Visit to the training workshop of a regional grid operator. They inspect lines and masts far from any road, and battery drones come home too soon. They want a hydrogen fuel-cell hexacopter with a three-axis camera gimbal, 25 a year for their own and neighbouring depots.

What it must do:
- Hover for 90 minutes with the camera.
- Carry 6.9 kg, gimbal and camera included, within the 25 kg of their operating permission. That means 20.3 kg ready to fly with gimbal and camera.
- Give 78 N at any rotor against gusts.
- Survive a 3 g landing on level ground.
- Stay within a 2.6 m circle with the propellers turning, and 850 mm high.
- Pack into a van with no piece over 1.1 m, propellers off. Two people make it ready in ten minutes.
- Point the camera all round, from 25 degrees up to 100 down, and hold the horizon in a 40 degree bank, at 90 degrees a second on each axis. The gimbal keeps 60 mm off the ground.
- Fly in drizzle. Stray hydrogen must not collect.
- The rotors can be made safe on the ground and cut from afar, even if the autopilot hangs.

Fixed, because they own or have approved them:
- Fuel-cell module: 50 V, 2,400 W, 430 x 225 x 124 mm, 4.8 kg, M4 threads at 165 x 164 mm.
- Cylinder: 10.8 litres, 350 bar, 214 mm across, 395 mm long without its neck, 4.25 kg.
- Camera: body 104 x 46 x 72 mm, lens 68 mm across and 62 long, 500 g, 1/4-20 threads.
- Their other payloads clamp to two 12 mm round rails at 165 mm centres.

Cost: 8,000 euros an aircraft for frame and gimbal parts, without bought units. Their workshop has ordinary machine tools and no moulding or curing equipment, and they want to make crash spares themselves.

**Design reasoning**

**1. What 2,400 W can hold up**

Hover power sets the rotor size. With six 736 mm propellers, each disc is 0.425 m². At 23.3 kg a rotor lifts 38 N, so ideal power is 38^1.5 / √(2 × 1.225 × 0.425) = 230 W. With a figure of merit of 0.7 and drives of 85%, six rotors take about 2.3 kW. That leaves little of the 2,400 W, so smaller discs are out. The cylinder holds about 0.26 kg of hydrogen, or 4.3 kWh at 50% efficiency: about 110 minutes.

The other load cases are 78 N upward at each motor, and 3 g × 25 kg = 736 N on the legs.

**2. Three joints instead of six**

Six single arms from a central hub would need six couplings. Each tube would also run about 615 mm free from the hub, and bend 3.5 times as much as one of 403 mm.

I choose a triangle of three booms with a detachable Y arm at each corner, so three pieces come off instead of six. The booms lie 188 mm from the centre between two decks, 42 mm apart. The forks lie at 450 mm and the arms open 60 degrees each way, which puts the motors on a 1,600 mm circle. The closest neighbours are 779 mm apart, so their tips pass with about 42 mm between them.

**3. Carrying thrust through a thin tube and a plug-in joint**

Booms and arms share one octagonal tube, 25 x 38 mm with a 1 mm wall. At the inner screw holes an arm sees 78 N × 415 mm = 32 N m. On 840 mm³ that is 39 MPa, or some 117 beside a hole, against a yield of about 214 for 6063-T6. A 38 mm round tube is about as stiff, but it is heavier, stands 13 mm wider in the rotor wash and has no flats to clamp.

At each coupling two rotors give 2 × 78 N × 294 mm = 46 N m. A 32 x 31 mm spigot, 26 mm long, takes it at about 10 MPa. A 4 mm pin stops withdrawal. An M4 bolt draws out the 0.08 mm play, which would otherwise show as about 0.9 mm at the motors. The electrical contacts meet only after the spigot has guided the arm for 19 mm.

**4. Gas on top, cell below, camera in front**

With the cylinder under the core as well, the legs would have to drop another 214 mm. The foot's lever would grow from 146 to about 224 mm. So the cylinder lies on top, on four saddles under two bands, and its own leaks rise clear of the boards.

The module hangs 125 mm behind the centre. The gimbal's pan axis, which passes through its centre of mass, lies 81 mm in front. Between them they leave about 420 kg mm, or 18 mm at 23.3 kg, which the rotors trim.

The legs are 16 x 1.5 mm tubes in 7075, leaning out 20 degrees. At 3 g each takes 245 N on 146 mm: 36 N m on 227 mm³, or 158 MPa.

**5. Rails that let one load go without the other**

The 12 mm rails run through four hangers. Module and gimbal go on from below with open clamps, so either comes off alone; closed collars would mean drawing the rails. The pan axis lies nearer the two rear posts. With the full 68 N on it, each of these takes 25 N, 184 and 102 mm from the hangers: at most 1,640 N mm on 88 mm³, or 19 MPa.

**6. A camera that doesn't feel the rotors**

The gimbal stands on eight hollow rubber balls of 1.4 N/mm. About 2 kg on 11.2 N/mm gives 12 Hz, against rotors at 40 Hz, so roughly a tenth of the shake passes. The upper plate's arms lie over the lower ring, so a torn ball drops nothing.

Geared joints would bring backlash. Direct drive suffices because the camera slides 4, 5 and 2 mm each way for balance. Even 5 mm of error costs 0.5 kg × 9.81 × 5 mm = 0.025 N m.

| Axis | Needed for 90 deg/s in 0.1 s (estimate) | Rated | Speed |
|---|---|---|---|
| Pan | 0.16 N m | 0.3 | 180 deg/s |
| Roll | 0.08 N m | 0.3 | 100 deg/s |
| Tilt | 0.03 N m | 0.17 | 100 deg/s |

Pan and roll each run on two bearings 18.5 mm apart, with 53 N of preload against about 18 N of hanging weight. On roll, about 13 N at up to 93 mm puts 65 N on the rear bearing, 200 N at 3 g. Pins stop roll at ±45 degrees and tilt at +30 and −120. Pan has a slip ring.

**7. Heat out in the arms**

A 78 N rotor needs about 960 W at 3,600 rpm, or 2.6 N m; the motor's 30 A peak on 100 KV gives 2.9. Six controllers in the core would heat a covered bay. Each sits in its arm instead, on an aluminium tray screwed to the tube's floor, in the rotor's wash.

Each blade pulls about 38 g × 170 mm × (377 rad/s)² = 0.9 kN. Its 6 mm pivot is therefore held on both sides, by a 4 mm ear and a 3 mm plate.

**8. Power, stop signals and stray gas**

Two 22.2 V packs in series back up the cell. Each drive has its own 30 A fuse: a 78 N gust draws up to 26 A, which would overload one of 25 A, and a blown fuse stops a rotor in flight. The controllers are set to hold the current to 28 A, within the wires' 29 A and the arm contacts' 30 A. The arming switch and the radio link both cut the six throttle signals on the distribution board, past the autopilot. A cover keeps rain off the boards, while the bay stays open below and at its corners.

Looms run inside the arms. The gimbal's wires pass through hollow shafts and one strut. The hydrogen hose parts at a quick coupling under the rear corner.

**9. Metal, because of cost and spares**

Moulded carbon would be lighter, but it needs moulds and curing, which 25 aircraft a year don't repay and the customer doesn't have. Frame and gimbal are mostly aluminium, at the price of mass.

**Making**
- Booms, arm tubes, rails and legs: sawn tube; arm tubes and legs are drilled in jigs.
- Decks, corner, fork and gimbal plates: laser-cut flat sheet. One corner plate serves all six places.
- Clamps, couplings, mounts and yoke: milled, with corner radii that suit end mills.
- Gimbal housings and shafts: turned, in aluminium and stainless steel.
- Saddles: printed in ASA on their sides, so the load runs along the layers.
- Bought: motors, controllers, blades, bearings, frameless gimbal motors, connectors, gas parts and avionics.

**Assembly and service**
1. Fit boards, spacers and rail hangers to the lower deck.
2. Lay on the booms with their clamps; close with the upper deck.
3. Add corner plates, coupling blocks, leg sockets and legs.
4. Build each Y arm aside, then plug, pin and bolt it on.
5. Slide in the rails; hang the module, then the balanced gimbal.
6. Fit cover, pack shelves, cylinder and packs; connect and leak-test.
7. Fit the propellers last. An arm comes off by its pin and one bolt.

**Check against the brief**
- 90 minutes' hover: to be tested; about 110 by estimate, with only some 3% of power in hand, before the avionics take their share. The 3 kg that must come off bring hover down to 2.3 kW × (20.3 / 23.3)^1.5 = 1.9 kW; even half of them would leave it at 2.1 kW, so the propellers can stay.
- 20.3 kg ready to fly: missed. I estimate 23.3 kg with the aluminium frame and wiring. 3 kg must come off. Tube and sheet weigh only about 3 kg, and the tubes, half of that, stay aluminium, since the arms cool the controllers and the booms share their section. Ready-made carbon sheet, which needs no moulds, saves some 1.5 kg × (1 − 1.6 / 2.7) = 0.6 kg; milled parts and wiring must lose the rest. The price is to be worked out, and so is another fixing for the standoffs and nuts that are pressed into the decks, since carbon sheet can't hold them that way.
- 6.9 kg within 25 kg: missed. The rails are sized for it, but about 3.9 kg can fly, gimbal included. At 25 kg hover needs about 2.6 kW, so the packs drain and the flight is short: 73 Wh / 0.2 kW, or some 20 minutes. The buyer has yet to say whether that will do. With 3 kg off, 3.9 + 3 = 6.9 kg can fly. The autopilot is set to land when the packs are down to half their charge, 73 Wh: even with the cell out, 2.6 kW for the 60 s from 120 m at 2 m/s takes 43 Wh.
- 78 N at any rotor: not shown. The 28 A limit lies only 8% above the estimated 26 A; if a thrust test needs more, motor, fuse, wires and contacts must grow. This thrust is for gusts only, since the motor is rated for 1.6 N m in steady use. The drive then draws 23 to 26 A, which its 30 A fuse carries; the coupling is to be load-tested, and the plugs on the core boards are to be tried at that current. All six at once would take 6.8 kW, more than cell and packs give together.
- 3 g landing: legs 158 MPa, against a yield of about 500. The module's bridges see 35 N × 42 mm / 10.3 mm³ = 143 MPa, against 193. Sockets and bridges to be drop-tested.
- Circle 2.6 m: met, 2.34 m. Height 850 mm: met, 739 mm.
- Packed pieces: met. A Y arm is 916 mm long, the frame about 860 mm wide over its feet.
- Ten minutes: to be tested, but not as drawn. The 24 propeller screws and three arm bolts are set with thread locker, which takes longer to cure; they need a reusable lock.
- Camera angles and speeds: met by the stops and drive ratings in level flight, and looking ahead in a 40 degree bank. Toward the low side of such a bank: missed, since tilt stops at 30 degrees up and the view ends 10 degrees below level. Tilt must reach 25 + 40 = 65 degrees up and 100 + 40 = 140 down. The lens would strike the yoke's back on the way down, so this must move rearward and the pan axis be balanced anew. Ground clearance: met, about 70 mm at full roll.
- Drizzle: to be tested. Motors are open, and the gimbal's joints have only narrow gaps as seals.
- Stray hydrogen: not shown. The module's leaks rise under the closed cover and leave only at the bay's corners; whether the cover needs vents is to be worked out, then tested.
- Stopping the rotors: provided twice; to be tested. There is no main fuse or contactor; the main feeds rely on the module's protected outputs, whose trip current must be checked against the wires' 51 A, or fuses added.
- 8,000 euros: not costed. One tube section for booms and arms, flat sheet, shared parts and no moulds serve it.
- Own crash spares: in part. Ordinary machine tools make the sawn, turned and milled parts. The octagonal tube is drawn specially and must be kept in stock; who laser-cuts and prints the rest is to be asked.
- Fixed parts: met. Module, cylinder and camera are drawn to their given sizes, the rails at 165 mm centres.

**Next**

The model that follows lacks the changes in points 2 and 3; all three points hold up its release.
1. Try hover time, each drive at 78 N and low-pack landing on a tethered aircraft.
2. Weigh a frame with carbon sheet and lighter milled parts; ask the buyer about any excess left and the short flight at 25 kg.
3. Draw the longer tilt travel, the deeper yoke, the reusable screw locks and any vents that the cover needs.

design.py (build123d, millimetres) builds the pieces and their assembly, and ends with product, the parts list, where each made piece names the folder of its shop programs. Part 1 of 5:

FILE: design.py
"""Hydrogen fuel-cell hexacopter: a triangle of booms, three detachable Y arms and a three-axis camera gimbal. The nose is +y."""

import math
from collections import defaultdict, namedtuple

from build123d import *


# ---------------------------------------------------------------- layout
BOOM_Z = 477  # middle of all booms and arm tubes over the floor
CORNERS = (30, 150, 270)  # bearings of the three Y arms
SIDES = (90, 210, 330)  # bearings of the three booms
BOOM_R, BOOM_L = 188, 572  # boom axis from the centre; its length
FORK_R, FORK_ANGLE, ARM_L = 450, 60, 474  # fork from the centre; half its opening; fork to motor axis

# ---------------------------------------------------------------- standard sizes
PITCH = {2: 0.4, 2.5: 0.45, 3: 0.5, 4: 0.7, 5: 0.8}  # ISO metric coarse
CLEAR = {2: 2.4, 2.5: 2.9, 3: 3.4, 4: 4.5}  # ISO 273 medium
CAP_HEAD = {2: (3.8, 2, 1.5), 2.5: (4.5, 2.5, 2), 3: (5.5, 3, 2.5), 4: (7, 4, 3)}  # ISO 4762: across, high, key
BUTTON_HEAD = {2.5: (4.7, 1.4, 1.5), 3: (5.7, 1.65, 2), 4: (7.6, 2.2, 2.5)}  # ISO 7380
LOCK_NUT = {3: (5.5, 2.4, 4), 5: (8, 4.7, 6.2)}  # ISO 10511: flats, hexagon, height
WASHER_M5 = (10, 5.3, 1)  # ISO 7089
TRIPOD_D, TRIPOD_PITCH = 6.35, 1.27  # 1/4-20 UNC, ISO 1222
STANDOFF_D, STANDOFF_L = 4.2, 8
INSERT_D, INSERT_L = 5, 8
LEAD_IN = 0.5
PCB_T = 1.6

# ---------------------------------------------------------------- tubes and core
TUBE_W, TUBE_H, TUBE_BEVEL, TUBE_EDGE = 25, 38, 7, 3  # drawn over a mandrel: outside and bore hold +-0.1
TUBE_WALL = 1
PLATE_T = 1.5
CORE_H = 42  # between the plates
CLAMP_W, CLAMP_T, CLAMP_PLAY, CLAMP_PITCH, SLIT = 41, 8, 0.08, 33, 3
DECK_CLAMP, CORNER_CLAMPS = 40, (204, 270)  # along a boom from its middle
FRAME_R = BOOM_R + CLAMP_W / 2
DECK_R = 185  # deck's edge toward a corner
FLOOR_Z, ROOF_Z = BOOM_Z - CORE_H / 2, BOOM_Z + CORE_H / 2
BELLY_Z, TOP_Z = FLOOR_Z - PLATE_T, ROOF_Z + PLATE_T
SPACER_D, SPACER_X, SPACER_THREAD, SPACER_BEVEL = 6, 165, 9, 0.3
CORNER_FROM = 250
GROMMET_R, GROMMET = 294, (8, 5)  # place on the corner plate; hole, bore
BIG_GROMMET = (37, 21)  # slot for an oval grommet that passes an AS150 plug
WINDOW, WINDOW_PITCH = (66, 68), (76, 78)  # four by two in the upper deck
HATCH, HATCH_T, HATCH_SCREWS = (314, 166), 1, ((152, 64), (0, 77))  # the cover over them
TIE_SLOT, TIE_PITCH, CORE_TIE_R, DECK_TIE_R, CORNER_TIE_R = (4, 2), 7, 92, 175, CORNER_FROM + 5  # pairs of slots for cable ties
FEED_TIES, FEED_TIE_Y, GIMBAL_TIE_Y, HOSE_TIE = (-21.5, -6.5, 8.5), -55, 50, (-252, 17.3)

# ---------------------------------------------------------------- coupling and fork
JOINT_R = 393  # the face at which a Y arm parts from the frame
BLOCK_L, BLOCK_W, BLOCK_ROOM = 36, 42, (24, 37, 33)  # room: wide, high, deep
BLOCK_BOLTS = [(x, y) for x in (-29, -7) for y in (-16.5, 16.5)]
SPIGOT_W, SPIGOT_H, SPIGOT_L, SPIGOT_EDGE, SPIGOT_PLAY = 32, 31, 26, 4.5, 0.08
SLEEVE_W, SLEEVE_L, SLEEVE_BEVEL, SLEEVE_DEPTH = 39, 29, 3.5, SPIGOT_L + 0.3
GROOVE_W, GROOVE_FROM, GROOVE_DEPTH = 6, 10, 1.5  # finger grips in the sleeve's sides
WAY_W, WAY_H = 15, 20
MATE_X, MATE_PLAY, CONTACT_L = 16, 0.3, 7  # the arm's connector: it mates once the spigot guides it
CONTACTS = [(3.3, 5, 3), (3.3, -5, 3), (4.2, 0, 0.8), (1.4, 0, 0.8)]  # y, z and diameter of one drive's plus, minus, throttle and its ground
SHELL_H, SHELL_FROM, SHELL_WALL, SHELL_SCREW = 28, -22, 5.4, (-18, 8)  # its fixed half, in the block
EARS_H, EARS_T, EARS_PITCH = 30, 4, 25  # its floating half, in the sleeve
LOCK_Y, LOCK_PIN_X, LOCK_BOLT_X, LOCK_PIN_D = 11.7, 20, 9, 4
CLIP_WIRE, CLIP_Z = 0.8, -TUBE_H - 0.6  # the lock pin's spring cotter
FORK_T = 2.5
TONGUE_H, TONGUE_FROM, TONGUE_SCREW = TUBE_H - 2 * FORK_T, 15, (21.5, 8.5)
COLLAR_FROM, TUBE_FROM, TUBE_TO = 28, 45, 426  # from the fork along an arm
PLUG_L, PLUG_PLAY, PLUG_ROOM, PLUG_FLOOR, PLUG_SCREW = 26, 0.1, (19, 27), 2, 14  # the screws draw the thin wall onto the plug

# ---------------------------------------------------------------- drives
POD_D, POD_WALL, POD_FLOOR, POD_TOP, POD_BOTTOM = 68, 2, 3, TUBE_H / 2, -6.5
POD_SCREW_R, POD_SCREW_ANGLES = 31, (55, 125, 235, 305)
POD_COLLAR, POD_FROM = 3, TUBE_TO - ARM_L
POD_WAY_D, POD_WAY_Z = 15, 5.5
POD_SCREWS = (7, 20)  # from the tube's end
LEDGE_X, LEDGE_Z = 21, 1  # seat of the light board
LIGHT_X, LIGHT_SCREW_Y, LENS_D = 24.5, 9, 10
PHASE_X = -23  # where the motor's leads pass the mount
TRAY_T, TRAY_W, TRAY_L, TRAY_Z = 5, 15, 102, TUBE_WALL - TUBE_H / 2  # it lies on the tube's floor in heat-sink compound
TRAY_SOLE, TRAY_TAB, TRAY_BOLTS = (8, 3), (3, 15.5), (-20, -96)  # wide, high; thick, high; screws through the tube
TRAY_SCREW = (4.5, -6)
ESC_SIZE, ESC_X, ESC_PITCH, ESC_PAD = (60, 15, 24), -60, 48, 0.5
MOTOR_D, MOTOR_H, MOTOR_BASE_D, MOTOR_PCD = 95, 25, 64, 36
MOTOR_SHAFT, MOTOR_BEARING, MOTOR_BEARINGS = 15, (28, 7), (2, 12)  # 6902
STATOR_D, STATOR_Z, STATOR_H, STATOR_SLOTS, MOTOR_POLES = 86, 8, 8, 36, 42
PROP_R, PROP_PCD, PROP_PILOT = 368, 20, 10
HUB_D, HUB_NECK, HUB_T, HUB_L, BLADE_PLATE_T = 26, 9, 4, 80, 3
BLADE_BOLT_R, BLADE_ROOT_T, BLADE_ROOT_W = 28, 7, 25
PIVOT_D, PIVOT_L, PIVOT_HEAD, PIVOT_THREAD, PIVOT_NECK = 6, 16, (10, 4.5, 3), (5, 9.5), (3.86, 2.4)  # ISO 7379 shoulder screw
BLADE_WASHER_D, BLADE_WASHER_T = 22, 1
HUB_GAP = BLADE_ROOT_T + 2 * BLADE_WASHER_T
BLADE_ROWS = [  # radius, chord, thickness, pitch angle, leading edge ahead, leading edge up
    (40, 20, 6, 0, 10, 0), (55, 24, 6, 8, 11, 1), (85, 48, 6, 20, 17, 3), (125, 62, 6, 17, 22, 4), (175, 59, 5, 13, 21, 4),
    (240, 48, 4, 10, 17, 4), (300, 36, 3, 8, 13, 5), (345, 26, 2, 7, 7, 6), (360, 18, 1.6, 6, -1, 5), (PROP_R, 8, 1, 6, -16, 2)]
BLADE_BEARINGS = (-106, -100, -113, -134, -113, -72)
LIGHTS = ("Green", "Blue", "Red", "Red", "Blue", "Green")
STROBE_SIZE, STROBE_X = (26, 15, 6), 93  # on the arm of rotor 3

# ---------------------------------------------------------------- legs and aerials
LEG_R, LEG_LEAN, LEG_D, LEG_PLAY = 318, 20, 16, 0.2
LEG_WALL = 1.5
LEG_FROM, LEG_L, LEG_BOLT = 20, 455, 29  # along the leg from the corner plate
SOCKET_W, SOCKET_NECK, SOCKET_WEB, SOCKET_L, SOCKET_T, SOCKET_ROOT = 20, 19.6, 39, 52, 5, 6.5
SOCKET_SPAN, SOCKET_EYES, SOCKET_EYE_D = (-22, 34), ((-5, -12), (20, -12)), 10
FOOT_L, FOOT_D, FOOT_SOLE, FOOT_EDGE = 26, 22, 5.5, 3
MAST_R, MAST_LEAN, MAST_D, MAST_WALL, MAST_FROM, MAST_L, MAST_PITCH = 326, 12, 8, 1, 1, 57, 26
MAST_FOOT_T, MAST_BOSS_D, MAST_BOSS_H = 3, 13, 10
GPS_D, GPS_H, GPS_Z, GPS_PITCH = 78, 19, 63, 36
BEACON_D, BEACON_H = 40, 26

# ---------------------------------------------------------------- gas and power
TANK_D, TANK_Z, TANK_ENDS, TANK_DOME, TANK_WALL = 214, 627, (-190, 205), 78, 6  # 10.8 litres
NECK_D, NECK_Y, NECK_THREAD = 38, -238, 18  # M18 x 1.5, EN 144-1
REGULATOR_L, REGULATOR_D = 107, 31
GAS_WAY = 4
SENSOR_PORT, OUTLET_PORT, FILL_PORT = (62, 66, 52), (47, -50, 52), (27, -90, 52)  # along the body, angle, reach
BRACKET_W, BRACKET_FOOT, BRACKET_H, BRACKET_HOLE = 18, (-7, 21), 39, 10.3  # it hangs under the hose post
GAS_COUPLING_Z, GAS_THREAD, GAS_ELBOW, GAS_TAIL = -30, 10, (10, 14), 12  # elbow: out from the bracket, and up
BAND_Y, BAND_W, BAND_T, BAND_FOOT, BAND_SCREW_X = 95, 20, 1, 21, 118
LINER_T, LINER_SQUEEZE = 6, 2  # closed-cell sponge: it takes the cylinder's tolerance and its swell under pressure
PAD_T, PAD_SQUEEZE, PAD_ARC = 2, 0.3, (18, 50)
BAND_R = TANK_D / 2 + LINER_T - LINER_SQUEEZE
SEAT_R = TANK_D / 2 + PAD_T - PAD_SQUEEZE
SADDLE_T, SADDLE_X, SADDLE_HORN, SADDLE_SCREWS = 20, (30, 134), 90, (42, 106)
SHELF_Z, SHELF_W, SHELF_Y, SHELF_SCREW_X = 526.5, 43, (-107, 130), 106
TAB_W, TAB_H, TAB_PLAY, PACK_PAD, PACK_PAD_X = 12, 14, 1, (9, 110, 1.5), 12.5  # stops and rubber strips for the pack
PACK_SIZE, PACK_AT, STRAP_W, STRAP_T, STRAP_PITCH = (35, 120, 60), (123, 20), 12, 1.5, 56
AS150_AT, AS150_SIZE, AS150_PITCH, AS150_PLUG_H = (70, -165), (25, 12), 34, 24
CELL_Y, CELL_TOP = -125, 354
CELL_ROWS = [(-98, 402, 174), (-76, 430, 194), (-54, 430, 200), (-28, 430, 200), (0, 420, 186)]  # down, long, wide
FAN_X, FAN_D, FAN_H = 110, 152, 26
PANEL_SIZE, PANEL_Y, OUTPUT_X = (48, 36, 62), -107, 12
CELL_PACK_PORT, CELL_DATA_PORT = (45, -40), (25, 60)

# ---------------------------------------------------------------- rails
RAIL_X, RAIL_Z, RAIL_D, RAIL_WALL, RAIL_Y = 82.5, 414, 12, 1, (-185, 212)  # 12 mm payload rails, 165 apart
RAIL_CLAMP_T, RAIL_PLAY, RAIL_RING, RAIL_STEM, RAIL_LUG, PINCH_Z = 8, 0.1, 18, 11, (14, 16), 11.5
RAIL_SEAT = RAIL_D + RAIL_PLAY
JAW_H, JAW_BOLT_Z, JAW_CAP_FROM, JAW_CLOSE = 13.5, 9.5, 3.5, 0.4  # open clamps of the fuel cell and the gimbal; what their bolt can close
HANGER_Y, HANGER_PITCH, HANGER_FOOT = 143, 28, (36, 4)
BRIDGE_Z, BRIDGE_T, BRIDGE_W, BRIDGE_ANGLE = 394, 2, 20, 70
BRIDGE_TOP, BRIDGE_L, BRIDGE_CLAMPS, BRIDGE_SCREWS = 108, 182, 80, 164
POST_L, POST_PITCH = 46, 148

# ---------------------------------------------------------------- avionics
BOARD_Z = BELLY_Z + STANDOFF_L
PDB_R, PDB_HOLE_R, PDB_HOLE_SPREAD = (56, 68), 58, 20  # its edges toward a corner and toward a boom
CORE_BOARD, CORE_BOARD_AT, CORE_BOARD_HOLES = (56, 38), (138, 22), [(-23.5, -14.5), (10, -14.5), (-12, 14.5)]
CONVERTER, CONVERTER_R, CONVERTER_HOLES = (50, 76), 130, [(x, y) for x in (-20.5, 20.5) for y in (-33.5, 33.5)]
PILOT_SIZE, PILOT_Y, PILOT_PAD = (84, 44, 14), 120, 3
LINK_SIZE, LINK_R, LINK_SCREWS, AERIAL_AT = (32, 78, 15), 132, (22, 68), (8, 22)
SWITCH_AT, SWITCH_D = (-52, 160), 7
BUS_VOLTS, CRUISE_AMPS, CLIMB_AMPS = 50, 9, 15  # amps of one drive; in cruise, a sixth of 2400 W at the packs' 44.4 V
RESERVE_AMPS = 6 * CRUISE_AMPS  # the packs stand in series: each carries all of it

# ---------------------------------------------------------------- gimbal
GIMBAL_Y, GIMBAL_Z = 115, 173  # where roll and tilt axes meet
YOKE_X, PAN_Y = 10, -34  # each axis goes through the centre of what it carries: the yoke lies away from its motor, the pan axis toward the roll motor
MOUNT_T, MOUNT_ARM, DAMPER_R, DAMPER_SPREAD = 2, 18, 76, 9  # eight balls of 1.4 N/mm sink 2 mm: 12 Hz, against rotors at 40 Hz
DAMPER_D, DAMPER_H, DAMPER_NECK, DAMPER_LIP, DAMPER_WALL = 17, 15, 9, 12, 1.5
MOUNT_Z = RAIL_Z - POST_L
# A joint is measured along its axis from the housing's front face, rearward
BEARING_D, BEARING_BORE, BEARING_W, BEARING_SPLIT = 21, 12, 5, 14.9  # 6801
BEARING_SEAT, JOURNAL_D = BEARING_D - 0.01, BEARING_BORE + 0.005  # M7 in aluminium; k5
REAR_D, REAR_BORE, REAR_SPLIT, REAR_Z = 19, 10, 12.9, 13.5  # 6800: the rear bearing of pan and roll, in a neck that reaches into the rotor
REAR_SEAT, REAR_JOURNAL, CAN_NECK = REAR_D + 0.02, REAR_BORE + 0.004, (22, 14.6)  # G7, so that the spring moves the outer ring; k5; outside and bore
PRELOAD_SPRING, PRELOAD_H, SHIM = (18.6, 14.8, 0.25), 1.6, (12.8, 10.1, 1)  # outside, bore, thickness
NUT_Z, NUT_THREAD, NUT_PITCH, NUT_H, NUT_RELIEF = 24, 9, 0.75, 2.5, (7.9, 23, 1.3)  # relief: diameter, from, wide
NOSE_D, NOSE_L, LIP_D = 25, 6, 19
FLANGE_D, FLANGE_Z, FLANGE_T, FLANGE_PCD, PILOT_D, PILOT_L = 24, -10.5, 4, 18.5, 8, 1.5
SHOULDER_D, SEAT_D, SEAT_PRESS, TAIL_D, SHAFT_BORE, SHAFT_MOUTH = 14.4, 11, 0.04, 8, 5.5, 0.5
SEAT_TO, IDLER_SEAT_TO, MAGNET_D, MAGNET_T = 27, 10, 12, 3
STACK_Z, BOND = 10, 0.05
Frameless = namedtuple("Frameless", "d stack turns gap_d gap bore rim slots poles")
BIG_MOTOR = Frameless(50, 14, 4, 35, 0.6, 26, 1.6, 18, 20)  # pan and roll
SMALL_MOTOR = Frameless(40, 16, 3.6, 25.5, 0.4, 17, 1.5, 12, 14)  # tilt
CAN_D, CAN_L = 55, 35
RING_FROM, RING_TO, RING_BORE, RING_SCREW_Z, RING_SCREW_R = 29, 56, 44, 32, 24.75
RING_SCREW_ANGLES, LID_SCREW_ANGLES = (0, 120, 240), (90, 210, 330)
DRIVER_D, DRIVER_Z, IDLER_DRIVER_Z, DRIVER_NOTCH, DRIVER_HOLE = 39.4, 32, 15, (13, 11), 8
SCREW_R = 16  # circle of the boards' screws, the eyes' screws and the stop pins
TILT_CAN_D, TILT_CAN_L, TILT_X, TILT_WIRE_Z, TILT_WIRE_D = 46, 31, 77, 8.6, 7
TILT_BUSH, HUB_BUSH = (6, 2.4), (5, 2.4)  # silicone linings of the cable holes: bore, length
CAP_THREAD, CAP_PITCH, CAP_THREAD_L, CAP_L, CAP_T = 42, 0.75, 5.2, 4, 1.5
EYE_ANGLES, EYE_Y, EYE_PLAY, TILT_STOP_ANGLE, STOP_D, STOP_SLOT = (40, 180, 320), 17, 0.2, 135, 4, 4.4
STOP_SEAT = STOP_D - 0.02
YOKE_H, YOKE_FLOOR, YOKE_COVER_T = 30, 2, 1
YOKE_OUT, YOKE_IN = (89, 85, 42), (73, 68, 26)  # half width, back, corner radius
DUCT_OUT, DUCT_IN = (87, 82, 40), (78, 73, 31)
YOKE_TIE_X = 30
YOKE_SCREWS = [(s * x, y) for s in (-1, 1) for x, y in ((75.5, -33), (40, -70.5))]
ROLL_Y = -YOKE_OUT[1] + FLANGE_Z
PAN_Z = MOUNT_Z + DAMPER_H - RING_TO - GIMBAL_Z
PAN_RANGE, ROLL_RANGE, TILT_RANGE = (-180, 180), (-45, 45), (-120, 30)
STRUT_D, STRUT_WALL, STRUT_BOND, STRUT_X, STRUT_LEAN, STRUT_BEND = 14, 1, 0.1, 14, 25, 40
STRUT_FOOT, STRUT_SOCKET, STRUT_BOSS, LOOM_WAY_DEPTH = (27, 48), 11, 48, 13  # foot: up and back in the roll joint
PAN_HUB_H, PAN_HUB_R, PAN_HUB_BACK, PAN_HUB_FLOOR = 20, 17, 30, 4
CAGE_X, CAGE_T, CAGE_DISC = TILT_X + FLANGE_Z, 4, 42
BAR_W, BAR_T, BAR_PITCH, LOW_BAR_Z, TOP_BAR_Z = 16, 8, 9, -52, 60
TRIM = (4, 5, 2)  # the camera slides so far each way in x, y and z, to balance it
SLIDE_T, SLIDE_W, SLIDE_Y, SLIDE_PITCH = 5, 36, (-46, 6), 26
CAGE_TIE_Z = 27
IMU_BOARD, IMU_X, IMU_PITCH, IMU_WALL, IMU_FLOOR, IMU_CASE_H = (29, 24), 45.5, 22, 1.2, 2, 8
CAMERA_SIZE, CAMERA_Y, LENS_SIZE = (104, 46, 72), -20, (68, 62)
CAMERA_SCREWS = [(0, CAMERA_Y - y) for y in (0, 14)]  # two, so that it can't swivel
TAGGER_SIZE = (44, 26, 26)

UP, DOWN = (0, 0, 1), (0, 0, -1)
ON = (Align.CENTER, Align.CENTER, Align.MIN)
UNDER = (Align.CENTER, Align.CENTER, Align.MAX)


def sin(angle):
    return math.sin(math.radians(angle))


def cos(angle):
    return math.cos(math.radians(angle))


def polar(r, angle):
    return r * cos(angle), r * sin(angle)


def corners(wide, long):
    return [(x * wide / 2, y * long / 2) for x in (-1, 1) for y in (-1, 1)]


def bolt_circle(d):
    return [polar(d / 2, a) for a in (45, 135, 225, 315)]


def on_boom(bearing, along, out=0):
    """A place in plan, given along a boom and outward of its axis."""
    return (BOOM_R + out) * cos(bearing) - along * sin(bearing), (BOOM_R + out) * sin(bearing) + along * cos(bearing)


# ---------------------------------------------------------------- drilled holes, each in its piece's coordinates
Bore = namedtuple("Bore", "kind d at along depth")  # kind: drill, ream, tap (through), blind (tapped)

DECK_BOLTS = [on_boom(a, s, o) for a in SIDES for s, o in corners(2 * DECK_CLAMP, CLAMP_PITCH)]
CORNER_BOLTS = [on_boom(-60 * k, k * s, o * CLAMP_PITCH / 2) for k in (-1, 1) for s in CORNER_CLAMPS for o in (-1, 1)]
HOSE_POST = [on_boom(60, *HOSE_TIE)]  # a spacer in the rear corner, to which the gas hose is tied
HANGERS = corners(2 * RAIL_X, 2 * HANGER_Y)
HANGER_SCREWS = [(x + s * HANGER_PITCH / 2, y) for x, y in HANGERS for s in (-1, 1)]
SIDE_SPACERS = [(-SPACER_X, 0), (SPACER_X, 0)]
LEG_WAY = Vector(sin(LEG_LEAN), 0, -cos(LEG_LEAN))
MAST_WAY = Vector(sin(MAST_LEAN), 0, cos(MAST_LEAN))
STRUT_WAY = Vector(0, cos(STRUT_LEAN), -sin(STRUT_LEAN))
SOCKET_BOLTS = [(x - LEG_R, y) for x, y in [*(on_boom(-60 * k, k * CORNER_CLAMPS[1], -CLAMP_PITCH / 2) for k in (-1, 1)), *((JOINT_R + x, y) for x, y in BLOCK_BOLTS[:2])]]
FORK_X = FORK_R - JOINT_R
PLUG_H = TUBE_H / 2 - TUBE_WALL - PLUG_PLAY

CLAMP_HOLES = [Bore("drill", CLEAR[3], (0, y, z), (0, 0, -z), CORE_H / 2) for y, z in corners(CLAMP_PITCH, CORE_H)]
SPACER_HOLES = [Bore("blind", 3, (0, 0, 0), UP, SPACER_THREAD), Bore("blind", 3, (0, 0, CORE_H), DOWN, SPACER_THREAD)]
BLOCK_HOLES = [
    *(Bore("drill", CLEAR[3], (x, y, s * CORE_H / 2), (0, 0, -s), CORE_H / 2) for s in (1, -1) for x, y in BLOCK_BOLTS),
    Bore("ream", LOCK_PIN_D + 0.1, (LOCK_PIN_X, LOCK_Y, SPIGOT_H / 2), DOWN, SPIGOT_H),
    Bore("blind", 4, (LOCK_BOLT_X, -LOCK_Y, SPIGOT_H / 2), DOWN, 8)]
SHELL_HOLES = [Bore("drill", CLEAR[3], (SHELL_SCREW[0], y, z), (0, -y, 0), (BLOCK_W - BLOCK_ROOM[0]) / 2) for y, z in corners(BLOCK_W, 2 * SHELL_SCREW[1])]
SLEEVE_HOLES = [
    Bore("ream", LOCK_PIN_D + 0.1, (LOCK_PIN_X, LOCK_Y, TUBE_H / 2), DOWN, TUBE_H),
    Bore("drill", CLEAR[4], (LOCK_BOLT_X, -LOCK_Y, TUBE_H / 2), DOWN, 5),
    *(Bore("blind", 2, (SLEEVE_DEPTH + EARS_T, 0, s * EARS_PITCH / 2), (1, 0, 0), 4) for s in (-1, 1)),
    *(Bore("blind", 4, (FORK_X - TONGUE_SCREW[0], y, z), (0, 0, -z), 6.5) for y, z in corners(2 * TONGUE_SCREW[1], TONGUE_H))]
PLUG_HOLES = [
    *(Bore("blind", 4, (TONGUE_SCREW[0], y, z), (0, 0, -z), 6.5) for y, z in corners(2 * TONGUE_SCREW[1], TONGUE_H)),
    *(Bore("tap", 3, (TUBE_FROM + PLUG_SCREW, 0, s * PLUG_H), (0, 0, -s), 5) for s in (-1, 1))]
POD_HOLES = [
    Bore("drill", POD_WAY_D, (POD_FROM - PLUG_L, 0, POD_WAY_Z), (1, 0, 0), PLUG_L - POD_FROM - POD_D / 2 + 2 * POD_WALL),
    *(Bore("drill", CLEAR[4], (x, y, POD_TOP), DOWN, POD_FLOOR) for x, y in bolt_circle(MOTOR_PCD)),
    *(Bore("blind", 2.5, (*polar(POD_SCREW_R, a), POD_BOTTOM), UP, 6) for a in POD_SCREW_ANGLES),
    *(Bore("blind", 2.5, (LIGHT_X, s * LIGHT_SCREW_Y, LEDGE_Z), UP, 6) for s in (-1, 1)),
    *(Bore("blind", 2.5, (POD_FROM - PLUG_L, s * TRAY_SCREW[0], TRAY_SCREW[1]), (1, 0, 0), 6) for s in (-1, 1))]
POD_TUBE_HOLES = [
    *(Bore("tap", 3, (POD_FROM - x, 0, PLUG_H), DOWN, 5.5) for x in POD_SCREWS),
    *(Bore("blind", 3, (POD_FROM - x, 0, -PLUG_H), UP, 6) for x in POD_SCREWS)]
ARM_TUBE_SCREWS = (TUBE_FROM + PLUG_SCREW, *(TUBE_TO - x for x in POD_SCREWS))
TRAY_TUBE_SCREWS = [TUBE_TO - PLUG_L + x for x in TRAY_BOLTS]
ARM_TUBE_HOLES = [
    *(Bore("drill", CLEAR[3], (x, 0, s * TUBE_H / 2), (0, 0, -s), TUBE_WALL) for x in ARM_TUBE_SCREWS for s in (-1, 1)),
    *(Bore("drill", CLEAR[3], (x, 0, -TUBE_H / 2), UP, TUBE_WALL) for x in TRAY_TUBE_SCREWS)]
ESC_SCREWS, ESC_SINK = [(ESC_X + s * ESC_PITCH / 2, 0) for s in (-1, 1)], (5.2, 2)
ESC_HOLES = [Bore("drill", CLEAR[2.5], (x, y, 0), UP, TRAY_T) for x, y in ESC_SCREWS]
TRAY_HOLES = [
    *(Bore("tap", 3, (x, 0, 0), UP, TRAY_T) for x in TRAY_BOLTS),
    *(Bore("drill", CLEAR[2.5], (0, s * TRAY_SCREW[0], TRAY_SCREW[1] - TRAY_Z), (-1, 0, 0), TRAY_TAB[0]) for s in (-1, 1))]
SOCKET_HOLES = [
    *(Bore("tap", 3, (x, y, 0), DOWN, SOCKET_T) for x, y in SOCKET_BOLTS),
    *(Bore("drill", SOCKET_EYE_D, (x, -SOCKET_W / 2, z), (0, 1, 0), SOCKET_W) for x, z in SOCKET_EYES),
    Bore("drill", CLEAR[3], tuple(LEG_WAY * LEG_BOLT + (0, -SOCKET_W / 2, 0)), (0, 1, 0), SOCKET_W)]
LEG_HOLES = [Bore("drill", CLEAR[3], (0, LEG_D / 2, LEG_BOLT - LEG_FROM), (0, -1, 0), LEG_D)]
MAST_FOOT_HOLES = [Bore("drill", CLEAR[3], (s * MAST_PITCH / 2, 0, MAST_FOOT_T), DOWN, MAST_FOOT_T) for s in (-1, 1)]
MAST_SOCKET = [Bore("drill", MAST_D + 0.2, tuple(MAST_WAY * (MAST_BOSS_H + 1.2)), tuple(-MAST_WAY), MAST_BOSS_H + 2.4)]
PINCH_HOLES = [
    Bore("drill", CLEAR[3], (RAIL_LUG[0] / 2, 0, PINCH_Z), (-1, 0, 0), (RAIL_LUG[0] - SLIT) / 2),
    Bore("tap", 3, (-RAIL_LUG[0] / 2, 0, PINCH_Z), (1, 0, 0), (RAIL_LUG[0] - SLIT) / 2)]
HANGER_L, CELL_CLAMP_L = BELLY_Z - RAIL_Z, RAIL_Z - BRIDGE_Z
HANGER_HOLES = [*PINCH_HOLES, *(Bore("drill", CLEAR[3], (s * HANGER_PITCH / 2, 0, -HANGER_L), UP, HANGER_FOOT[1]) for s in (-1, 1))]
JAW_HOLES = [Bore("drill", 3.2, (RAIL_RING / 2, 0, JAW_BOLT_Z), (-1, 0, 0), RAIL_RING)]
CELL_CLAMP_HOLES = [*JAW_HOLES, Bore("blind", 4, (0, 0, -CELL_CLAMP_L), UP, 9.5)]
POST_HOLES = [*JAW_HOLES, Bore("blind", 4, (0, 0, -POST_L), UP, 9.5)]
FLANGE_HOLES = [Bore("tap", 3, (x, y, FLANGE_Z), UP, FLANGE_T) for x, y in bolt_circle(FLANGE_PCD)]
CAN_HOLES = [
    *(Bore("drill", CLEAR[2.5], (*polar(CAN_D / 2, a), RING_SCREW_Z), (*polar(-1, a), 0), 3) for a in RING_SCREW_ANGLES),
    Bore("ream", STOP_SEAT, (-SCREW_R, 0, 0), UP, BEARING_W)]
RING_SIDE_HOLES = [Bore("tap", 2.5, (*polar(BIG_MOTOR.d / 2, a), RING_SCREW_Z), (*polar(-1, a), 0), 3.2) for a in RING_SCREW_ANGLES]
RING_HOLES = [
    *(Bore("blind", 2.5, (*polar(RING_SCREW_R, a), RING_TO), DOWN, 7) for a in LID_SCREW_ANGLES),
    *(Bore("tap", 2.5, (0, s * SCREW_R, RING_FROM), UP, DRIVER_Z - RING_FROM) for s in (-1, 1))]
TILT_CAN_HOLES = [
    *(Bore("tap", 2.5, (*polar(SCREW_R, a), 0), UP, BEARING_W) for a in (*EYE_ANGLES, 90, 270)),
    Bore("drill", TILT_WIRE_D, (-TILT_CAN_D / 2, 0, TILT_WIRE_Z), (1, 0, 0), 4.5)]
YOKE_HOLES = [
    *(Bore("blind", 2, (x, y, YOKE_H / 2), DOWN, 5) for x, y in YOKE_SCREWS),
    *(Bore("drill", CLEAR[2.5], (s * TILT_X, *polar(SCREW_R, a)), (-s, 0, 0), TILT_X - YOKE_IN[0]) for s in (-1, 1) for a in EYE_ANGLES),
    Bore("ream", STOP_SEAT, (-TILT_X, *polar(SCREW_R, TILT_STOP_ANGLE)), (1, 0, 0), TILT_X - YOKE_IN[0]),
    *(Bore("drill", 3, (s * YOKE_TIE_X, y, -YOKE_H / 2), UP, YOKE_FLOOR) for s in (-1, 1) for y in (2 - DUCT_OUT[1], -2 - DUCT_IN[1])),
    Bore("ream", PILOT_D, (-YOKE_X, -YOKE_OUT[1], 0), (0, 1, 0), YOKE_OUT[1] - DUCT_OUT[1]),
    *(Bore("drill", CLEAR[3], (x - YOKE_X, -YOKE_OUT[1], z), (0, 1, 0), YOKE_OUT[1] - DUCT_OUT[1]) for x, z in bolt_circle(FLANGE_PCD))]
YOKE_KEY_HOLES = [Bore("drill", 6.5, (x - YOKE_X, -YOKE_IN[1], z), (0, -1, 0), DUCT_IN[1] - YOKE_IN[1]) for x, z in bolt_circle(FLANGE_PCD)]
PAN_HUB_HOLES = [
    *(Bore("drill", 10, (s * STRUT_X, -PAN_HUB_BACK, -PAN_HUB_H / 2), (0, 1, 0), STRUT_SOCKET + 4) for s in (-1, 1)),
    Bore("ream", PILOT_D, (0, 0, 0), DOWN, PAN_HUB_FLOOR), *(Bore("drill", CLEAR[3], (x, y, 0), DOWN, PAN_HUB_FLOOR) for x, y in bolt_circle(FLANGE_PCD))]
BAR_L = 2 * (CAGE_X - CAGE_T)
IMU_SCREWS, SLIDE_SCREWS = ([(s * pitch / 2, 0) for s in (-1, 1)] for pitch in (IMU_PITCH, SLIDE_PITCH))
BAR_HOLES = [Bore("drill", 6.6, (0, 0, BAR_T / 2), DOWN, BAR_T), *(Bore("tap", 2.5, (IMU_X + x, y, BAR_T / 2), DOWN, BAR_T) for x, y in IMU_SCREWS)]
BAR_END_HOLES = [Bore("blind", 3, (x, y, 0), (-x, 0, 0), 7) for x, y in corners(BAR_L, BAR_PITCH)]
SLIDE_HOLES = [Bore("tap", 3, (x, y, SLIDE_T), DOWN, SLIDE_T) for x, y in SLIDE_SCREWS]


# ================================================================ shared features
def drill(holes):
    """Cuts a table of holes into the piece being built; a blind thread has three pitches of tap drill under it."""
    for hole in holes:
        with Locations(Plane(hole.at, z_dir=hole.along)):
            Cylinder(hole.d / 2, hole.depth, align=ON, mode=Mode.SUBTRACT)
            if hole.kind == "blind":
                Cylinder((hole.d - PITCH[hole.d]) / 2, hole.depth + 3 * PITCH[hole.d], align=ON, mode=Mode.SUBTRACT)


def pierce(d, places):
    """Round holes in the sketch being drawn."""
    with Locations(*places):
        Circle(d / 2, mode=Mode.SUBTRACT)


def turned(outline):
    """A piece turned about z from its half section, given as (diameter, z)."""
    with BuildPart() as piece:
        with BuildSketch(Plane.XZ):
            Polygon(*[(d / 2, z) for d, z in outline], align=None)
        revolve(axis=Axis.Z)
    return piece.part


def cut_from_sheet(blank, thickness):
    with BuildPart() as plate:
        extrude(blank, thickness, dir=UP)
    return plate.part


def make_ring(outside, bore, length):
    with BuildPart() as ring:
        Cylinder(outside / 2, length, align=ON)
        Hole(bore / 2)
    return ring.part


def octagon(inset=0):
    """The booms' section, or one that lies so far inside it."""
    with BuildSketch() as section:
        Rectangle(TUBE_W - 2 * inset, TUBE_H - 2 * inset)
        chamfer(section.vertices(), TUBE_BEVEL - inset * (2 - math.sqrt(2)))
        fillet(section.vertices(), TUBE_EDGE - inset)
    return section.sketch


def across(x):
    return Plane.YZ.offset(x)


def spots(place, points):
    return [tuple((place * Pos(*p)).position)[:2] for p in points]


CORE_BOARD_PLACES = [Rot(0, 0, a) * Pos(CORE_BOARD_AT[0], s * CORE_BOARD_AT[1], BOARD_Z) for a in CORNERS for s in (-1, 1)]
CONVERTER_PLACE = Rot(0, 0, SIDES[1]) * Pos(CONVERTER_R, 0, BOARD_Z)
LINK_PLACE = Rot(0, 0, SIDES[2]) * Pos(LINK_R, 0, FLOOR_Z)
AERIALS = [(AERIAL_AT[0], s * AERIAL_AT[1]) for s in (-1, 1)]
PDB_HOLES = [polar(PDB_HOLE_R, a + s * PDB_HOLE_SPREAD) for a in SIDES for s in (-1, 1)]
HATCH_HOLES = sorted({p for x, y in HATCH_SCREWS for p in corners(2 * x, 2 * y)})
STANDOFFS = [*PDB_HOLES, *spots(CONVERTER_PLACE, CONVERTER_HOLES), *(p for place in CORE_BOARD_PLACES for p in spots(place, CORE_BOARD_HOLES))]
PACK_SOCKETS = [(s * AS150_AT[0], AS150_AT[1]) for s in (-1, 1)]
SADDLE_FEET = [p for x in SADDLE_SCREWS for p in corners(2 * x, 2 * BAND_Y)]


# ================================================================ frame
def octagonal_tube(start, end, holes=()):
    with BuildPart() as tube:
        with BuildSketch(across(start)):
            add(octagon())
            add(octagon(TUBE_WALL), mode=Mode.SUBTRACT)
        extrude(amount=end - start)
        drill(holes)
    return tube.part


def make_boom():
    return octagonal_tube(-BOOM_L / 2, BOOM_L / 2)


def make_boom_clamp():
    with BuildPart() as clamp:
        with BuildSketch(Plane.YZ):
            RectangleRounded(CLAMP_W, CORE_H, 1)
            add(octagon(-CLAMP_PLAY), mode=Mode.SUBTRACT)
            Rectangle(CLAMP_W, SLIT, align=(Align.MIN, Align.CENTER), mode=Mode.SUBTRACT)  # the inboard bolt draws it shut
        extrude(amount=CLAMP_T / 2, both=True)
        drill(CLAMP_HOLES)
    return clamp.part


def tie_slots(*places):
    with Locations(*places):
        SlotOverall(*TIE_SLOT, mode=Mode.SUBTRACT)


def deck_blank():
    with BuildSketch() as deck:
        RegularPolygon(FRAME_R, 3, major_radius=False, rotation=CORNERS[0])
        RegularPolygon(DECK_R, 3, major_radius=False, rotation=SIDES[0], mode=Mode.INTERSECT)
        fillet(deck.vertices(), 20)
        pierce(CLEAR[3], DECK_BOLTS + HANGER_SCREWS + SIDE_SPACERS)
        with PolarLocations(BOOM_R, 3, SIDES[0]):
            RectangleRounded(24, 58, 8, mode=Mode.SUBTRACT)
    return deck.sketch


def make_lower_deck():
    with BuildSketch() as deck:
        add(deck_blank())
        Circle(36, mode=Mode.SUBTRACT)  # the leads under the distribution board
        with PolarLocations(106, 6):
            SlotOverall(78, 30, mode=Mode.SUBTRACT)
        with PolarLocations(82, 3, CORNERS[0]):
            RectangleRounded(40, 30, 8, mode=Mode.SUBTRACT)
        with PolarLocations(77, 3, SIDES[0]):
            RectangleRounded(32, 30, 8, mode=Mode.SUBTRACT)
        pierce(STANDOFF_D, STANDOFFS)
        pierce(CLEAR[2.5], spots(LINK_PLACE, corners(*LINK_SCREWS)))
        pierce(11, spots(LINK_PLACE, AERIALS))
        with Locations(*PACK_SOCKETS):
            SlotOverall(*BIG_GROMMET, mode=Mode.SUBTRACT)
        pierce(SWITCH_D + 0.2, [SWITCH_AT])
        tie_slots(*[Pos(x, FEED_TIE_Y) * Rot(0, 0, 90) for x in FEED_TIES], *[Pos(k * TIE_PITCH / 2, GIMBAL_TIE_Y) * Rot(0, 0, 90) for k in (-3, -1, 1, 3)])
    return cut_from_sheet(deck.sketch, PLATE_T)


def make_upper_deck():
    with BuildSketch() as deck:
        add(deck_blank())
        with GridLocations(*WINDOW_PITCH, 4, 2):  # the way to fuses and plugs
            RectangleRounded(*WINDOW, 12, mode=Mode.SUBTRACT)
        pierce(STANDOFF_D, HATCH_HOLES)
        pierce(CLEAR[4], SADDLE_FEET)
        tie_slots(*[Rot(0, 0, a) * Pos(DECK_TIE_R, s * TIE_PITCH / 2) for a in CORNERS for s in (-1, 1)])
        with Locations(*PACK_SOCKETS):
            RectangleRounded(AS150_SIZE[0] + 0.6, AS150_SIZE[1] + 0.6, 1, mode=Mode.SUBTRACT)
            pierce(CLEAR[3], [(s * AS150_PITCH / 2, 0) for s in (-1, 1)])
    return cut_from_sheet(deck.sketch, PLATE_T)


def make_deck_cover():
    """Keeps rain and tools off the boards; the bay drains downward and lets stray hydrogen out at its corners"""
    with BuildSketch() as cover:
        RectangleRounded(*HATCH, 12)
        pierce(CLEAR[3], HATCH_HOLES)
    return cut_from_sheet(cover.sketch, HATCH_T)


def make_corner_plate():
    shoulder, heel = on_boom(60, 8 - CORNER_CLAMPS[0], CLAMP_W / 2), on_boom(60, 8 - CORNER_CLAMPS[0], -CLAMP_W / 2 - 6)
    waist = (2 * FRAME_R - BLOCK_W * cos(30), BLOCK_W / 2)
    half = [(JOINT_R, BLOCK_W / 2), waist, shoulder, heel]
    with BuildSketch() as plate:
        Polygon(*half, *[(x, -y) for x, y in reversed(half)], align=None)
        fillet(plate.vertices(), 3)
        pierce(CLEAR[3], CORNER_BOLTS + [(JOINT_R + x, y) for x, y in BLOCK_BOLTS] + [(MAST_R + s * MAST_PITCH / 2, 0) for s in (-1, 1)])
        pierce(GROMMET[0], [(GROMMET_R, 0)])
        tie_slots(*[(CORNER_TIE_R, s * TIE_PITCH / 2) for s in (-1, 1)])
        pierce(CLEAR[3], HOSE_POST)
        with Locations((CORNER_FROM + 21, 0)):
            SlotOverall(60, 22, rotation=90, mode=Mode.SUBTRACT)
    return cut_from_sheet(plate.sketch, PLATE_T)


def make_deck_spacer():
    with BuildPart() as spacer:
        Cylinder(SPACER_D / 2, CORE_H, align=ON)
        chamfer(spacer.edges().filter_by(GeomType.CIRCLE), SPACER_BEVEL)
        drill(SPACER_HOLES)
    return spacer.part


def make_coupling_block():
    with BuildPart() as block:
        with BuildSketch(Plane.YZ):
            Rectangle(BLOCK_W, CORE_H)
        extrude(amount=-BLOCK_L)
        with BuildSketch(Plane.YZ):
            RectangleRounded(SPIGOT_W - SPIGOT_PLAY, SPIGOT_H - SPIGOT_PLAY, SPIGOT_EDGE)
        extrude(amount=SPIGOT_L)
        chamfer(block.faces().sort_by(Axis.X)[-1].edges(), 2 * LEAD_IN)
        with BuildSketch(across(-BLOCK_L)):
            RectangleRounded(*BLOCK_ROOM[:2], 6.5)
        extrude(amount=BLOCK_ROOM[2], mode=Mode.SUBTRACT)
        with BuildSketch(Plane.YZ):
            SlotOverall(WAY_H, WAY_W, rotation=90)
        extrude(amount=SPIGOT_L, both=True, mode=Mode.SUBTRACT)
        drill(BLOCK_HOLES + SHELL_HOLES)
    return block.part


# ================================================================ Y arm
def finger_groove(side):
    with BuildSketch(Plane.XZ.offset(-side * SLEEVE_W / 2)) as groove, Locations((SLEEVE_L, 0)):
        SlotOverall(2 * (SLEEVE_L - GROOVE_FROM), GROOVE_W)
    return groove.sketch


def make_coupling_sleeve():
    with BuildPart() as sleeve:
        with BuildSketch(Plane.YZ) as outside:
            Rectangle(SLEEVE_W, TUBE_H)
            chamfer(outside.vertices(), SLEEVE_BEVEL)
        extrude(amount=SLEEVE_L)
        with BuildSketch(across(SLEEVE_L)):
            Rectangle(TUBE_W, TONGUE_H)
        extrude(amount=FORK_X - TONGUE_FROM - SLEEVE_L)
        with BuildSketch(Plane.YZ):
            RectangleRounded(SPIGOT_W, SPIGOT_H, SPIGOT_EDGE)
        extrude(amount=SLEEVE_DEPTH, mode=Mode.SUBTRACT)
        chamfer(sleeve.faces().sort_by(Axis.X)[0].inner_wires()[0].edges(), LEAD_IN)
        with BuildSketch(Plane.YZ):
            SlotOverall(WAY_H, WAY_W, rotation=90)
        extrude(amount=FORK_X, mode=Mode.SUBTRACT)
        with BuildSketch(across(SLEEVE_DEPTH)):
            SlotOverall(EARS_H + MATE_PLAY, WAY_W, rotation=90)
        extrude(amount=EARS_T, mode=Mode.SUBTRACT)
        for side in (-1, 1):
            extrude(finger_groove(side), GROOVE_DEPTH, both=True, mode=Mode.SUBTRACT)
        drill(SLEEVE_HOLES)
    return sleeve.part


def make_fork_plate():
    with BuildSketch() as plate:
        Polygon(*[p for a in (-FORK_ANGLE, FORK_ANGLE, 180) for p in spots(Rot(0, 0, a), [(COLLAR_FROM - 0.2, s * (TUBE_W / 2 + 1.5)) for s in (-1, 1)])], align=None)
        fillet(plate.vertices(), 2)
        with PolarLocations(TONGUE_SCREW[0], 3, FORK_ANGLE):
            pierce(4.2, [(0, s * TONGUE_SCREW[1]) for s in (-1, 1)])  # close: the screws carry the arm's bending in shear
    return cut_from_sheet(plate.sketch, FORK_T)


def make_tube_plug():
    with BuildPart() as plug:
        with BuildSketch(across(TONGUE_FROM)):
            Rectangle(TUBE_W, TONGUE_H)
        extrude(amount=COLLAR_FROM - TONGUE_FROM)
        with BuildSketch(across(COLLAR_FROM)) as collar:
            Rectangle(TUBE_W + 1, TUBE_H)
            chamfer(collar.vertices(), FORK_T)
        extrude(amount=TUBE_FROM - COLLAR_FROM)
        extrude(across(TUBE_FROM) * octagon(TUBE_WALL + PLUG_PLAY), PLUG_L)
        chamfer(plug.faces().sort_by(Axis.X)[-1].edges(), LEAD_IN)
        with BuildSketch(across(COLLAR_FROM + PLUG_FLOOR)):
            RectangleRounded(*PLUG_ROOM, 6.5)
        extrude(amount=TUBE_FROM, mode=Mode.SUBTRACT)
        with BuildSketch(Plane.YZ):
            SlotOverall(WAY_H, WAY_W, rotation=90)
        extrude(amount=TUBE_FROM, mode=Mode.SUBTRACT)
        drill(PLUG_HOLES)
    return plug.part


def make_arm_tube():
    return octagonal_tube(TUBE_FROM, TUBE_TO, ARM_TUBE_HOLES)


def pod_room(ledge):
    """The hollow of a motor mount in plan: round the cover's bosses, and, higher up, short of the light's ledge."""
    with BuildSketch() as room:
        Circle(POD_D / 2 - POD_WALL)
        pierce(6, [polar(POD_SCREW_R, a) for a in POD_SCREW_ANGLES if not (ledge and cos(a) > 0)])
        if ledge:
            Polygon((LEDGE_X, 16), (LEDGE_X, -16), (3, -POD_D / 2), (POD_D, -POD_D / 2), (POD_D, POD_D / 2), (3, POD_D / 2), align=None, mode=Mode.SUBTRACT)
        fillet([v for v in room.vertices() if abs(v.Y) > 1], 4.5)
    return room.sketch


def make_motor_mount():
    with BuildPart() as mount:
        with BuildSketch(Plane.XY.offset(POD_BOTTOM)) as plan:
            Circle(POD_D / 2)
            Rectangle(-POD_FROM, TUBE_W, align=(Align.MAX, Align.CENTER))
            fillet(plan.vertices().filter_by_position(Axis.X, POD_FROM + 1, 0), 8)
        extrude(amount=POD_TOP - POD_BOTTOM)
        with BuildSketch(across(POD_FROM)):
            Rectangle(TUBE_W, TUBE_H)
        extrude(amount=POD_COLLAR)
        extrude(across(POD_FROM) * octagon(TUBE_WALL + PLUG_PLAY), -PLUG_L)
        chamfer(mount.faces().sort_by(Axis.X)[0].edges(), LEAD_IN)
        extrude(Plane.XY.offset(POD_BOTTOM) * pod_room(False), LEDGE_Z - POD_BOTTOM, dir=UP, mode=Mode.SUBTRACT)
        extrude(Plane.XY.offset(LEDGE_Z) * pod_room(True), POD_TOP - POD_FLOOR - LEDGE_Z, dir=UP, mode=Mode.SUBTRACT)
        with BuildSketch(Plane.XY.offset(POD_TOP)):
            Circle(12)  # air to the motor
            with Locations((PHASE_X, 0)):
                SlotOverall(20, 11, rotation=90)
        extrude(amount=-POD_FLOOR, mode=Mode.SUBTRACT)
        drill(POD_HOLES + POD_TUBE_HOLES)
    return mount.part


def make_mount_cover():
    with BuildSketch() as cover:
        Circle(POD_D / 2)
        pierce(CLEAR[2.5], [polar(POD_SCREW_R, a) for a in POD_SCREW_ANGLES])
        pierce(LENS_D, [(LIGHT_X, 0)])
        with Locations((-6, 0)), GridLocations(7, 0, 5, 1):
            SlotOverall(34, 3.5, rotation=90, mode=Mode.SUBTRACT)  # vents
    return cut_from_sheet(cover.sketch, PLATE_T)


def make_controller_tray():
    """Screwed to the tube at both ends of the controller, whose heat it leads into the wall and the rotor's wash"""
    with BuildPart() as tray:
        with BuildSketch(Plane.YZ):
            Rectangle(*TRAY_SOLE, align=(Align.CENTER, Align.MIN))
            with Locations((0, TRAY_T)):
                Rectangle(TRAY_W, TRAY_T - TRAY_SOLE[1], align=(Align.CENTER, Align.MAX))
        extrude(amount=-TRAY_L)
        with Locations((-TRAY_TAB[0] / 2, 0, TRAY_T)):
            Box(TRAY_TAB[0], TRAY_W, TRAY_TAB[1] - TRAY_T, align=ON)
        with Locations(*ESC_SCREWS):
            Cylinder(ESC_SINK[0] / 2, ESC_SINK[1], align=ON, mode=Mode.SUBTRACT)
        drill(ESC_HOLES + TRAY_HOLES)
    return tray.part


def make_thermal_pad():
    with BuildSketch() as pad:
        RectangleRounded(*ESC_SIZE[:2], 1)
        pierce(3.5, [(s * ESC_PITCH / 2, 0) for s in (-1, 1)])
    return cut_from_sheet(pad.sketch, ESC_PAD)


LENS_OUTLINE = [(0, -PLATE_T), (LENS_D - 0.2, -PLATE_T), (LENS_D - 0.2, 0), (LENS_D + 3, 0), (LENS_D + 3, 1.5), (LENS_D - 2, 4), (0, 4)]


def make_light_lens():
    return turned(LENS_OUTLINE)


HUB_H = HUB_NECK + HUB_T + HUB_GAP
PIVOTS = [(s * BLADE_BOLT_R, 0) for s in (-1, 1)]
HUB_HOLES = [
    Bore("ream", PROP_PILOT, (0, 0, 0), UP, HUB_H),
    *(Bore("drill", 3.2, (x, y, 0), UP, HUB_H) for x, y in bolt_circle(PROP_PCD)),
    *(Bore("ream", PIVOT_D, (x, y, HUB_NECK), UP, HUB_T) for x, y in PIVOTS)]
BLADE_PLATE_HOLES = [Bore("ream", PIVOT_D, (x, y, BLADE_PLATE_T), DOWN, BLADE_PLATE_T) for x, y in PIVOTS]


def make_propeller_hub():
    with BuildPart() as hub:
        Cylinder(HUB_D / 2 - 0.25, HUB_H, align=ON)
        with BuildSketch(Plane.XY.offset(HUB_NECK)):
            SlotOverall(HUB_L, HUB_D)
        extrude(amount=HUB_T)
        drill(HUB_HOLES)
    return hub.part


def blade_plate_blank():
    with BuildSketch() as plate:
        SlotOverall(HUB_L, HUB_D)
        pierce(CLEAR[3], bolt_circle(PROP_PCD))
    return plate.sketch


def make_blade_plate():
    with BuildPart() as plate:
        extrude(blade_plate_blank(), BLADE_PLATE_T, dir=UP)
        drill(BLADE_PLATE_HOLES)
    return plate.part

# ================================================================ legs and mast
def make_leg_socket():
    knee, side = LEG_WAY * SOCKET_WEB, Vector(cos(LEG_LEAN), 0, sin(LEG_LEAN)) * SOCKET_W / 2
    with BuildPart() as socket:
        with BuildSketch() as flange:
            rear, front = SOCKET_BOLTS[0][0] - 5, SOCKET_BOLTS[2][0] + 5
            half = [(front, BLOCK_W / 2), (rear, BLOCK_W / 2 - 2), (SOCKET_SPAN[0], SOCKET_W / 2 + 3)]
            Polygon(*half, *[(x, -y) for x, y in reversed(half)], align=None)
            fillet(flange.vertices(), 3)
        extrude(amount=-SOCKET_T)
        with BuildSketch(Plane.XZ) as web:
            flanks = [(p.X, p.Z) for p in (knee - side - LEG_WAY * 3, knee - side, knee + side, knee + side - LEG_WAY * 3)]
            root, toe = (SOCKET_SPAN[1], -SOCKET_T), SOCKET_SPAN[1] + SOCKET_ROOT
            Polygon((0, -1), (SOCKET_SPAN[0], -SOCKET_T), *flanks, root, (toe, -SOCKET_T), (toe, -1), align=None)
            fillet([web.vertices().sort_by_distance(p)[0] for p in (root, flanks[0], flanks[-1])], SOCKET_ROOT)
        extrude(amount=SOCKET_W / 2, both=True)
        with Locations(Plane(knee, z_dir=LEG_WAY)):
            Cylinder(SOCKET_NECK / 2, SOCKET_L - SOCKET_WEB, align=ON)
        with Locations(Plane(LEG_WAY * SOCKET_L, z_dir=-LEG_WAY)):
            Cylinder((LEG_D + LEG_PLAY) / 2, SOCKET_L - LEG_FROM, align=ON, mode=Mode.SUBTRACT)
            Cone((LEG_D + LEG_PLAY) / 2 + LEAD_IN, (LEG_D + LEG_PLAY) / 2, LEAD_IN, align=ON, mode=Mode.SUBTRACT)
        drill(SOCKET_HOLES)
    return socket.part


def make_leg():
    with BuildPart() as leg:
        Cylinder(LEG_D / 2, LEG_L, align=ON)
        Hole(LEG_D / 2 - LEG_WALL)
        drill(LEG_HOLES)
    return leg.part


def make_mast():
    return make_ring(MAST_D, MAST_D - 2 * MAST_WALL, MAST_L)


def make_mast_base():
    with BuildPart() as base:
        with BuildSketch():
            SlotOverall(MAST_PITCH + 10, 16)
        extrude(amount=MAST_FOOT_T)
        with Locations((1, 0, 0)):
            Cylinder(MAST_BOSS_D / 2, MAST_BOSS_H, align=ON)
        drill(MAST_FOOT_HOLES + MAST_SOCKET)
    return base.part


def make_mast_head():
    with BuildPart() as head:
        with BuildSketch(Plane.XY.offset(GPS_Z - 17)), Locations((10, 0)):
            Circle(6)
        with BuildSketch(Plane.XY.offset(GPS_Z - 3)), Locations((10, 0)):
            Circle(12)
        loft()
        with Locations((0, 0, GPS_Z)):
            Cylinder(25, 3, align=UNDER)
            with GridLocations(0, GPS_PITCH, 1, 2):
                Hole(CLEAR[3] / 2)
        with Locations(Plane(MAST_WAY * MAST_FROM, z_dir=MAST_WAY)):
            Cylinder(MAST_D / 2 + 0.1, MAST_L, align=ON, mode=Mode.SUBTRACT)
    return head.part


# ================================================================ cylinder and pack mounts
def make_saddle():
    ledge, axis = SHELF_Z - TOP_Z, TANK_Z - TOP_Z
    with BuildPart() as saddle:
        with BuildSketch(Plane.XZ) as side:
            Polygon((SADDLE_X[0], 0), (SADDLE_X[1], 0), (SADDLE_X[1], ledge), (SADDLE_HORN + 8, ledge), (SADDLE_HORN, 60), (SADDLE_X[0], 60), align=None)
            pierce(2 * SEAT_R, [(0, axis)])
            fillet(side.vertices(), 1)
            pierce(24, [(74, 21)])
        extrude(amount=SADDLE_T / 2, both=True)
        drill([Bore("drill", INSERT_D, (x, 0, 0), UP, INSERT_L + 2) for x in SADDLE_SCREWS])
        drill([Bore("drill", INSERT_D, (x, 0, ledge), DOWN, INSERT_L + 2) for x in (SHELF_SCREW_X, BAND_SCREW_X)])
    return saddle.part


def curved_strip(outer_r, thickness, arc):
    """A rubber strip that lies round the z axis, from +x onward."""
    with BuildPart() as strip:
        with BuildSketch(Plane.XZ), Locations((outer_r - thickness / 2, 0)):
            Rectangle(thickness, BAND_W)
        revolve(axis=Axis.Z, revolution_arc=arc)
    return strip.part


def make_saddle_pad():
    return curved_strip(SEAT_R, PAD_T, PAD_ARC[1] - PAD_ARC[0])


def make_band_liner():
    return curved_strip(BAND_R, LINER_T, 180)


BAND_DROP = TANK_Z - SHELF_Z - PLATE_T


def make_tank_band():
    outer, toe = BAND_R + BAND_T, BAND_R + BAND_FOOT
    with BuildPart() as band:
        with BuildSketch(Plane.XZ) as side:
            with BuildLine():
                for s in (-1, 1):
                    Polyline((s * BAND_R, 0), (s * BAND_R, -BAND_DROP), (s * toe, -BAND_DROP), (s * toe, BAND_T - BAND_DROP), (s * outer, BAND_T - BAND_DROP), (s * outer, 0))
                for r in (BAND_R, outer):
                    CenterArc((0, 0), r, 0, 180)
            make_face()
            for x, z, r in ((outer, BAND_T - BAND_DROP, BAND_T), (BAND_R, -BAND_DROP, 2 * BAND_T)):
                fillet([side.vertices().sort_by_distance((s * x, z, 0))[0] for s in (-1, 1)], r)
        extrude(amount=BAND_W / 2, both=True)
        drill([Bore("drill", CLEAR[4], (s * BAND_SCREW_X, 0, -BAND_DROP), UP, BAND_T) for s in (-1, 1)])
    return band.part


def bent_angle(foot, high):
    """Section of a strip that is bent up at the origin; its foot lies toward +x."""
    with BuildSketch() as side:
        Polygon((0, 0), (foot, 0), (foot, PLATE_T), (PLATE_T, PLATE_T), (PLATE_T, high), (0, high), align=None)
        fillet(side.vertices().sort_by_distance((PLATE_T, PLATE_T, 0))[0], PLATE_T)
        fillet(side.vertices().sort_by_distance((0, 0, 0))[0], 2 * PLATE_T)
    return side.sketch


TAB_FACE = PACK_SIZE[1] / 2 + TAB_PLAY
TAB_ROOT = TAB_FACE + 3 * PLATE_T


def shelf_blank():
    with BuildSketch() as shelf:
        with Locations((0, sum(SHELF_Y) / 2)):
            RectangleRounded(SHELF_W, SHELF_Y[1] - SHELF_Y[0], 5)
        pierce(CLEAR[4], [p for x in (SHELF_SCREW_X, BAND_SCREW_X) for p in corners(2 * (PACK_AT[0] - x), 2 * BAND_Y)])  # fits either side
        with Locations((0, PACK_AT[1])):
            Rectangle(TAB_W + 2 * PLATE_T, 2 * TAB_ROOT, mode=Mode.SUBTRACT)  # the stops are bent up out of it
            with GridLocations(PACK_SIZE[0] + 10, STRAP_PITCH, 2, 2):  # notches for the straps
                RectangleRounded(10, STRAP_W + 3, 1, mode=Mode.SUBTRACT)
    return shelf.sketch


def make_pack_shelf():
    with BuildPart() as shelf:
        extrude(shelf_blank(), PLATE_T, dir=UP)
        for s in (-1, 1):
            extrude(Plane((0, PACK_AT[1] + s * TAB_FACE, 0), (0, s, 0), (s, 0, 0)) * bent_angle(TAB_ROOT - TAB_FACE, TAB_H), TAB_W / 2, both=True)
    return shelf.part


def make_pack_pad():
    with BuildSketch() as pad:
        RectangleRounded(*PACK_PAD[:2], 2)
    return cut_from_sheet(pad.sketch, PACK_PAD[2])


def make_hose_bracket():
    with BuildPart() as bracket:
        extrude(Plane((BRACKET_FOOT[1], 0, 0), (-1, 0, 0), (0, -1, 0)) * bent_angle(BRACKET_FOOT[1] - BRACKET_FOOT[0], BRACKET_H), BRACKET_W / 2, both=True)
        drill([Bore("drill", CLEAR[3], (0, 0, 0), DOWN, PLATE_T), Bore("drill", BRACKET_HOLE, (BRACKET_FOOT[1], 0, GAS_COUPLING_Z), (-1, 0, 0), PLATE_T)])
    return bracket.part
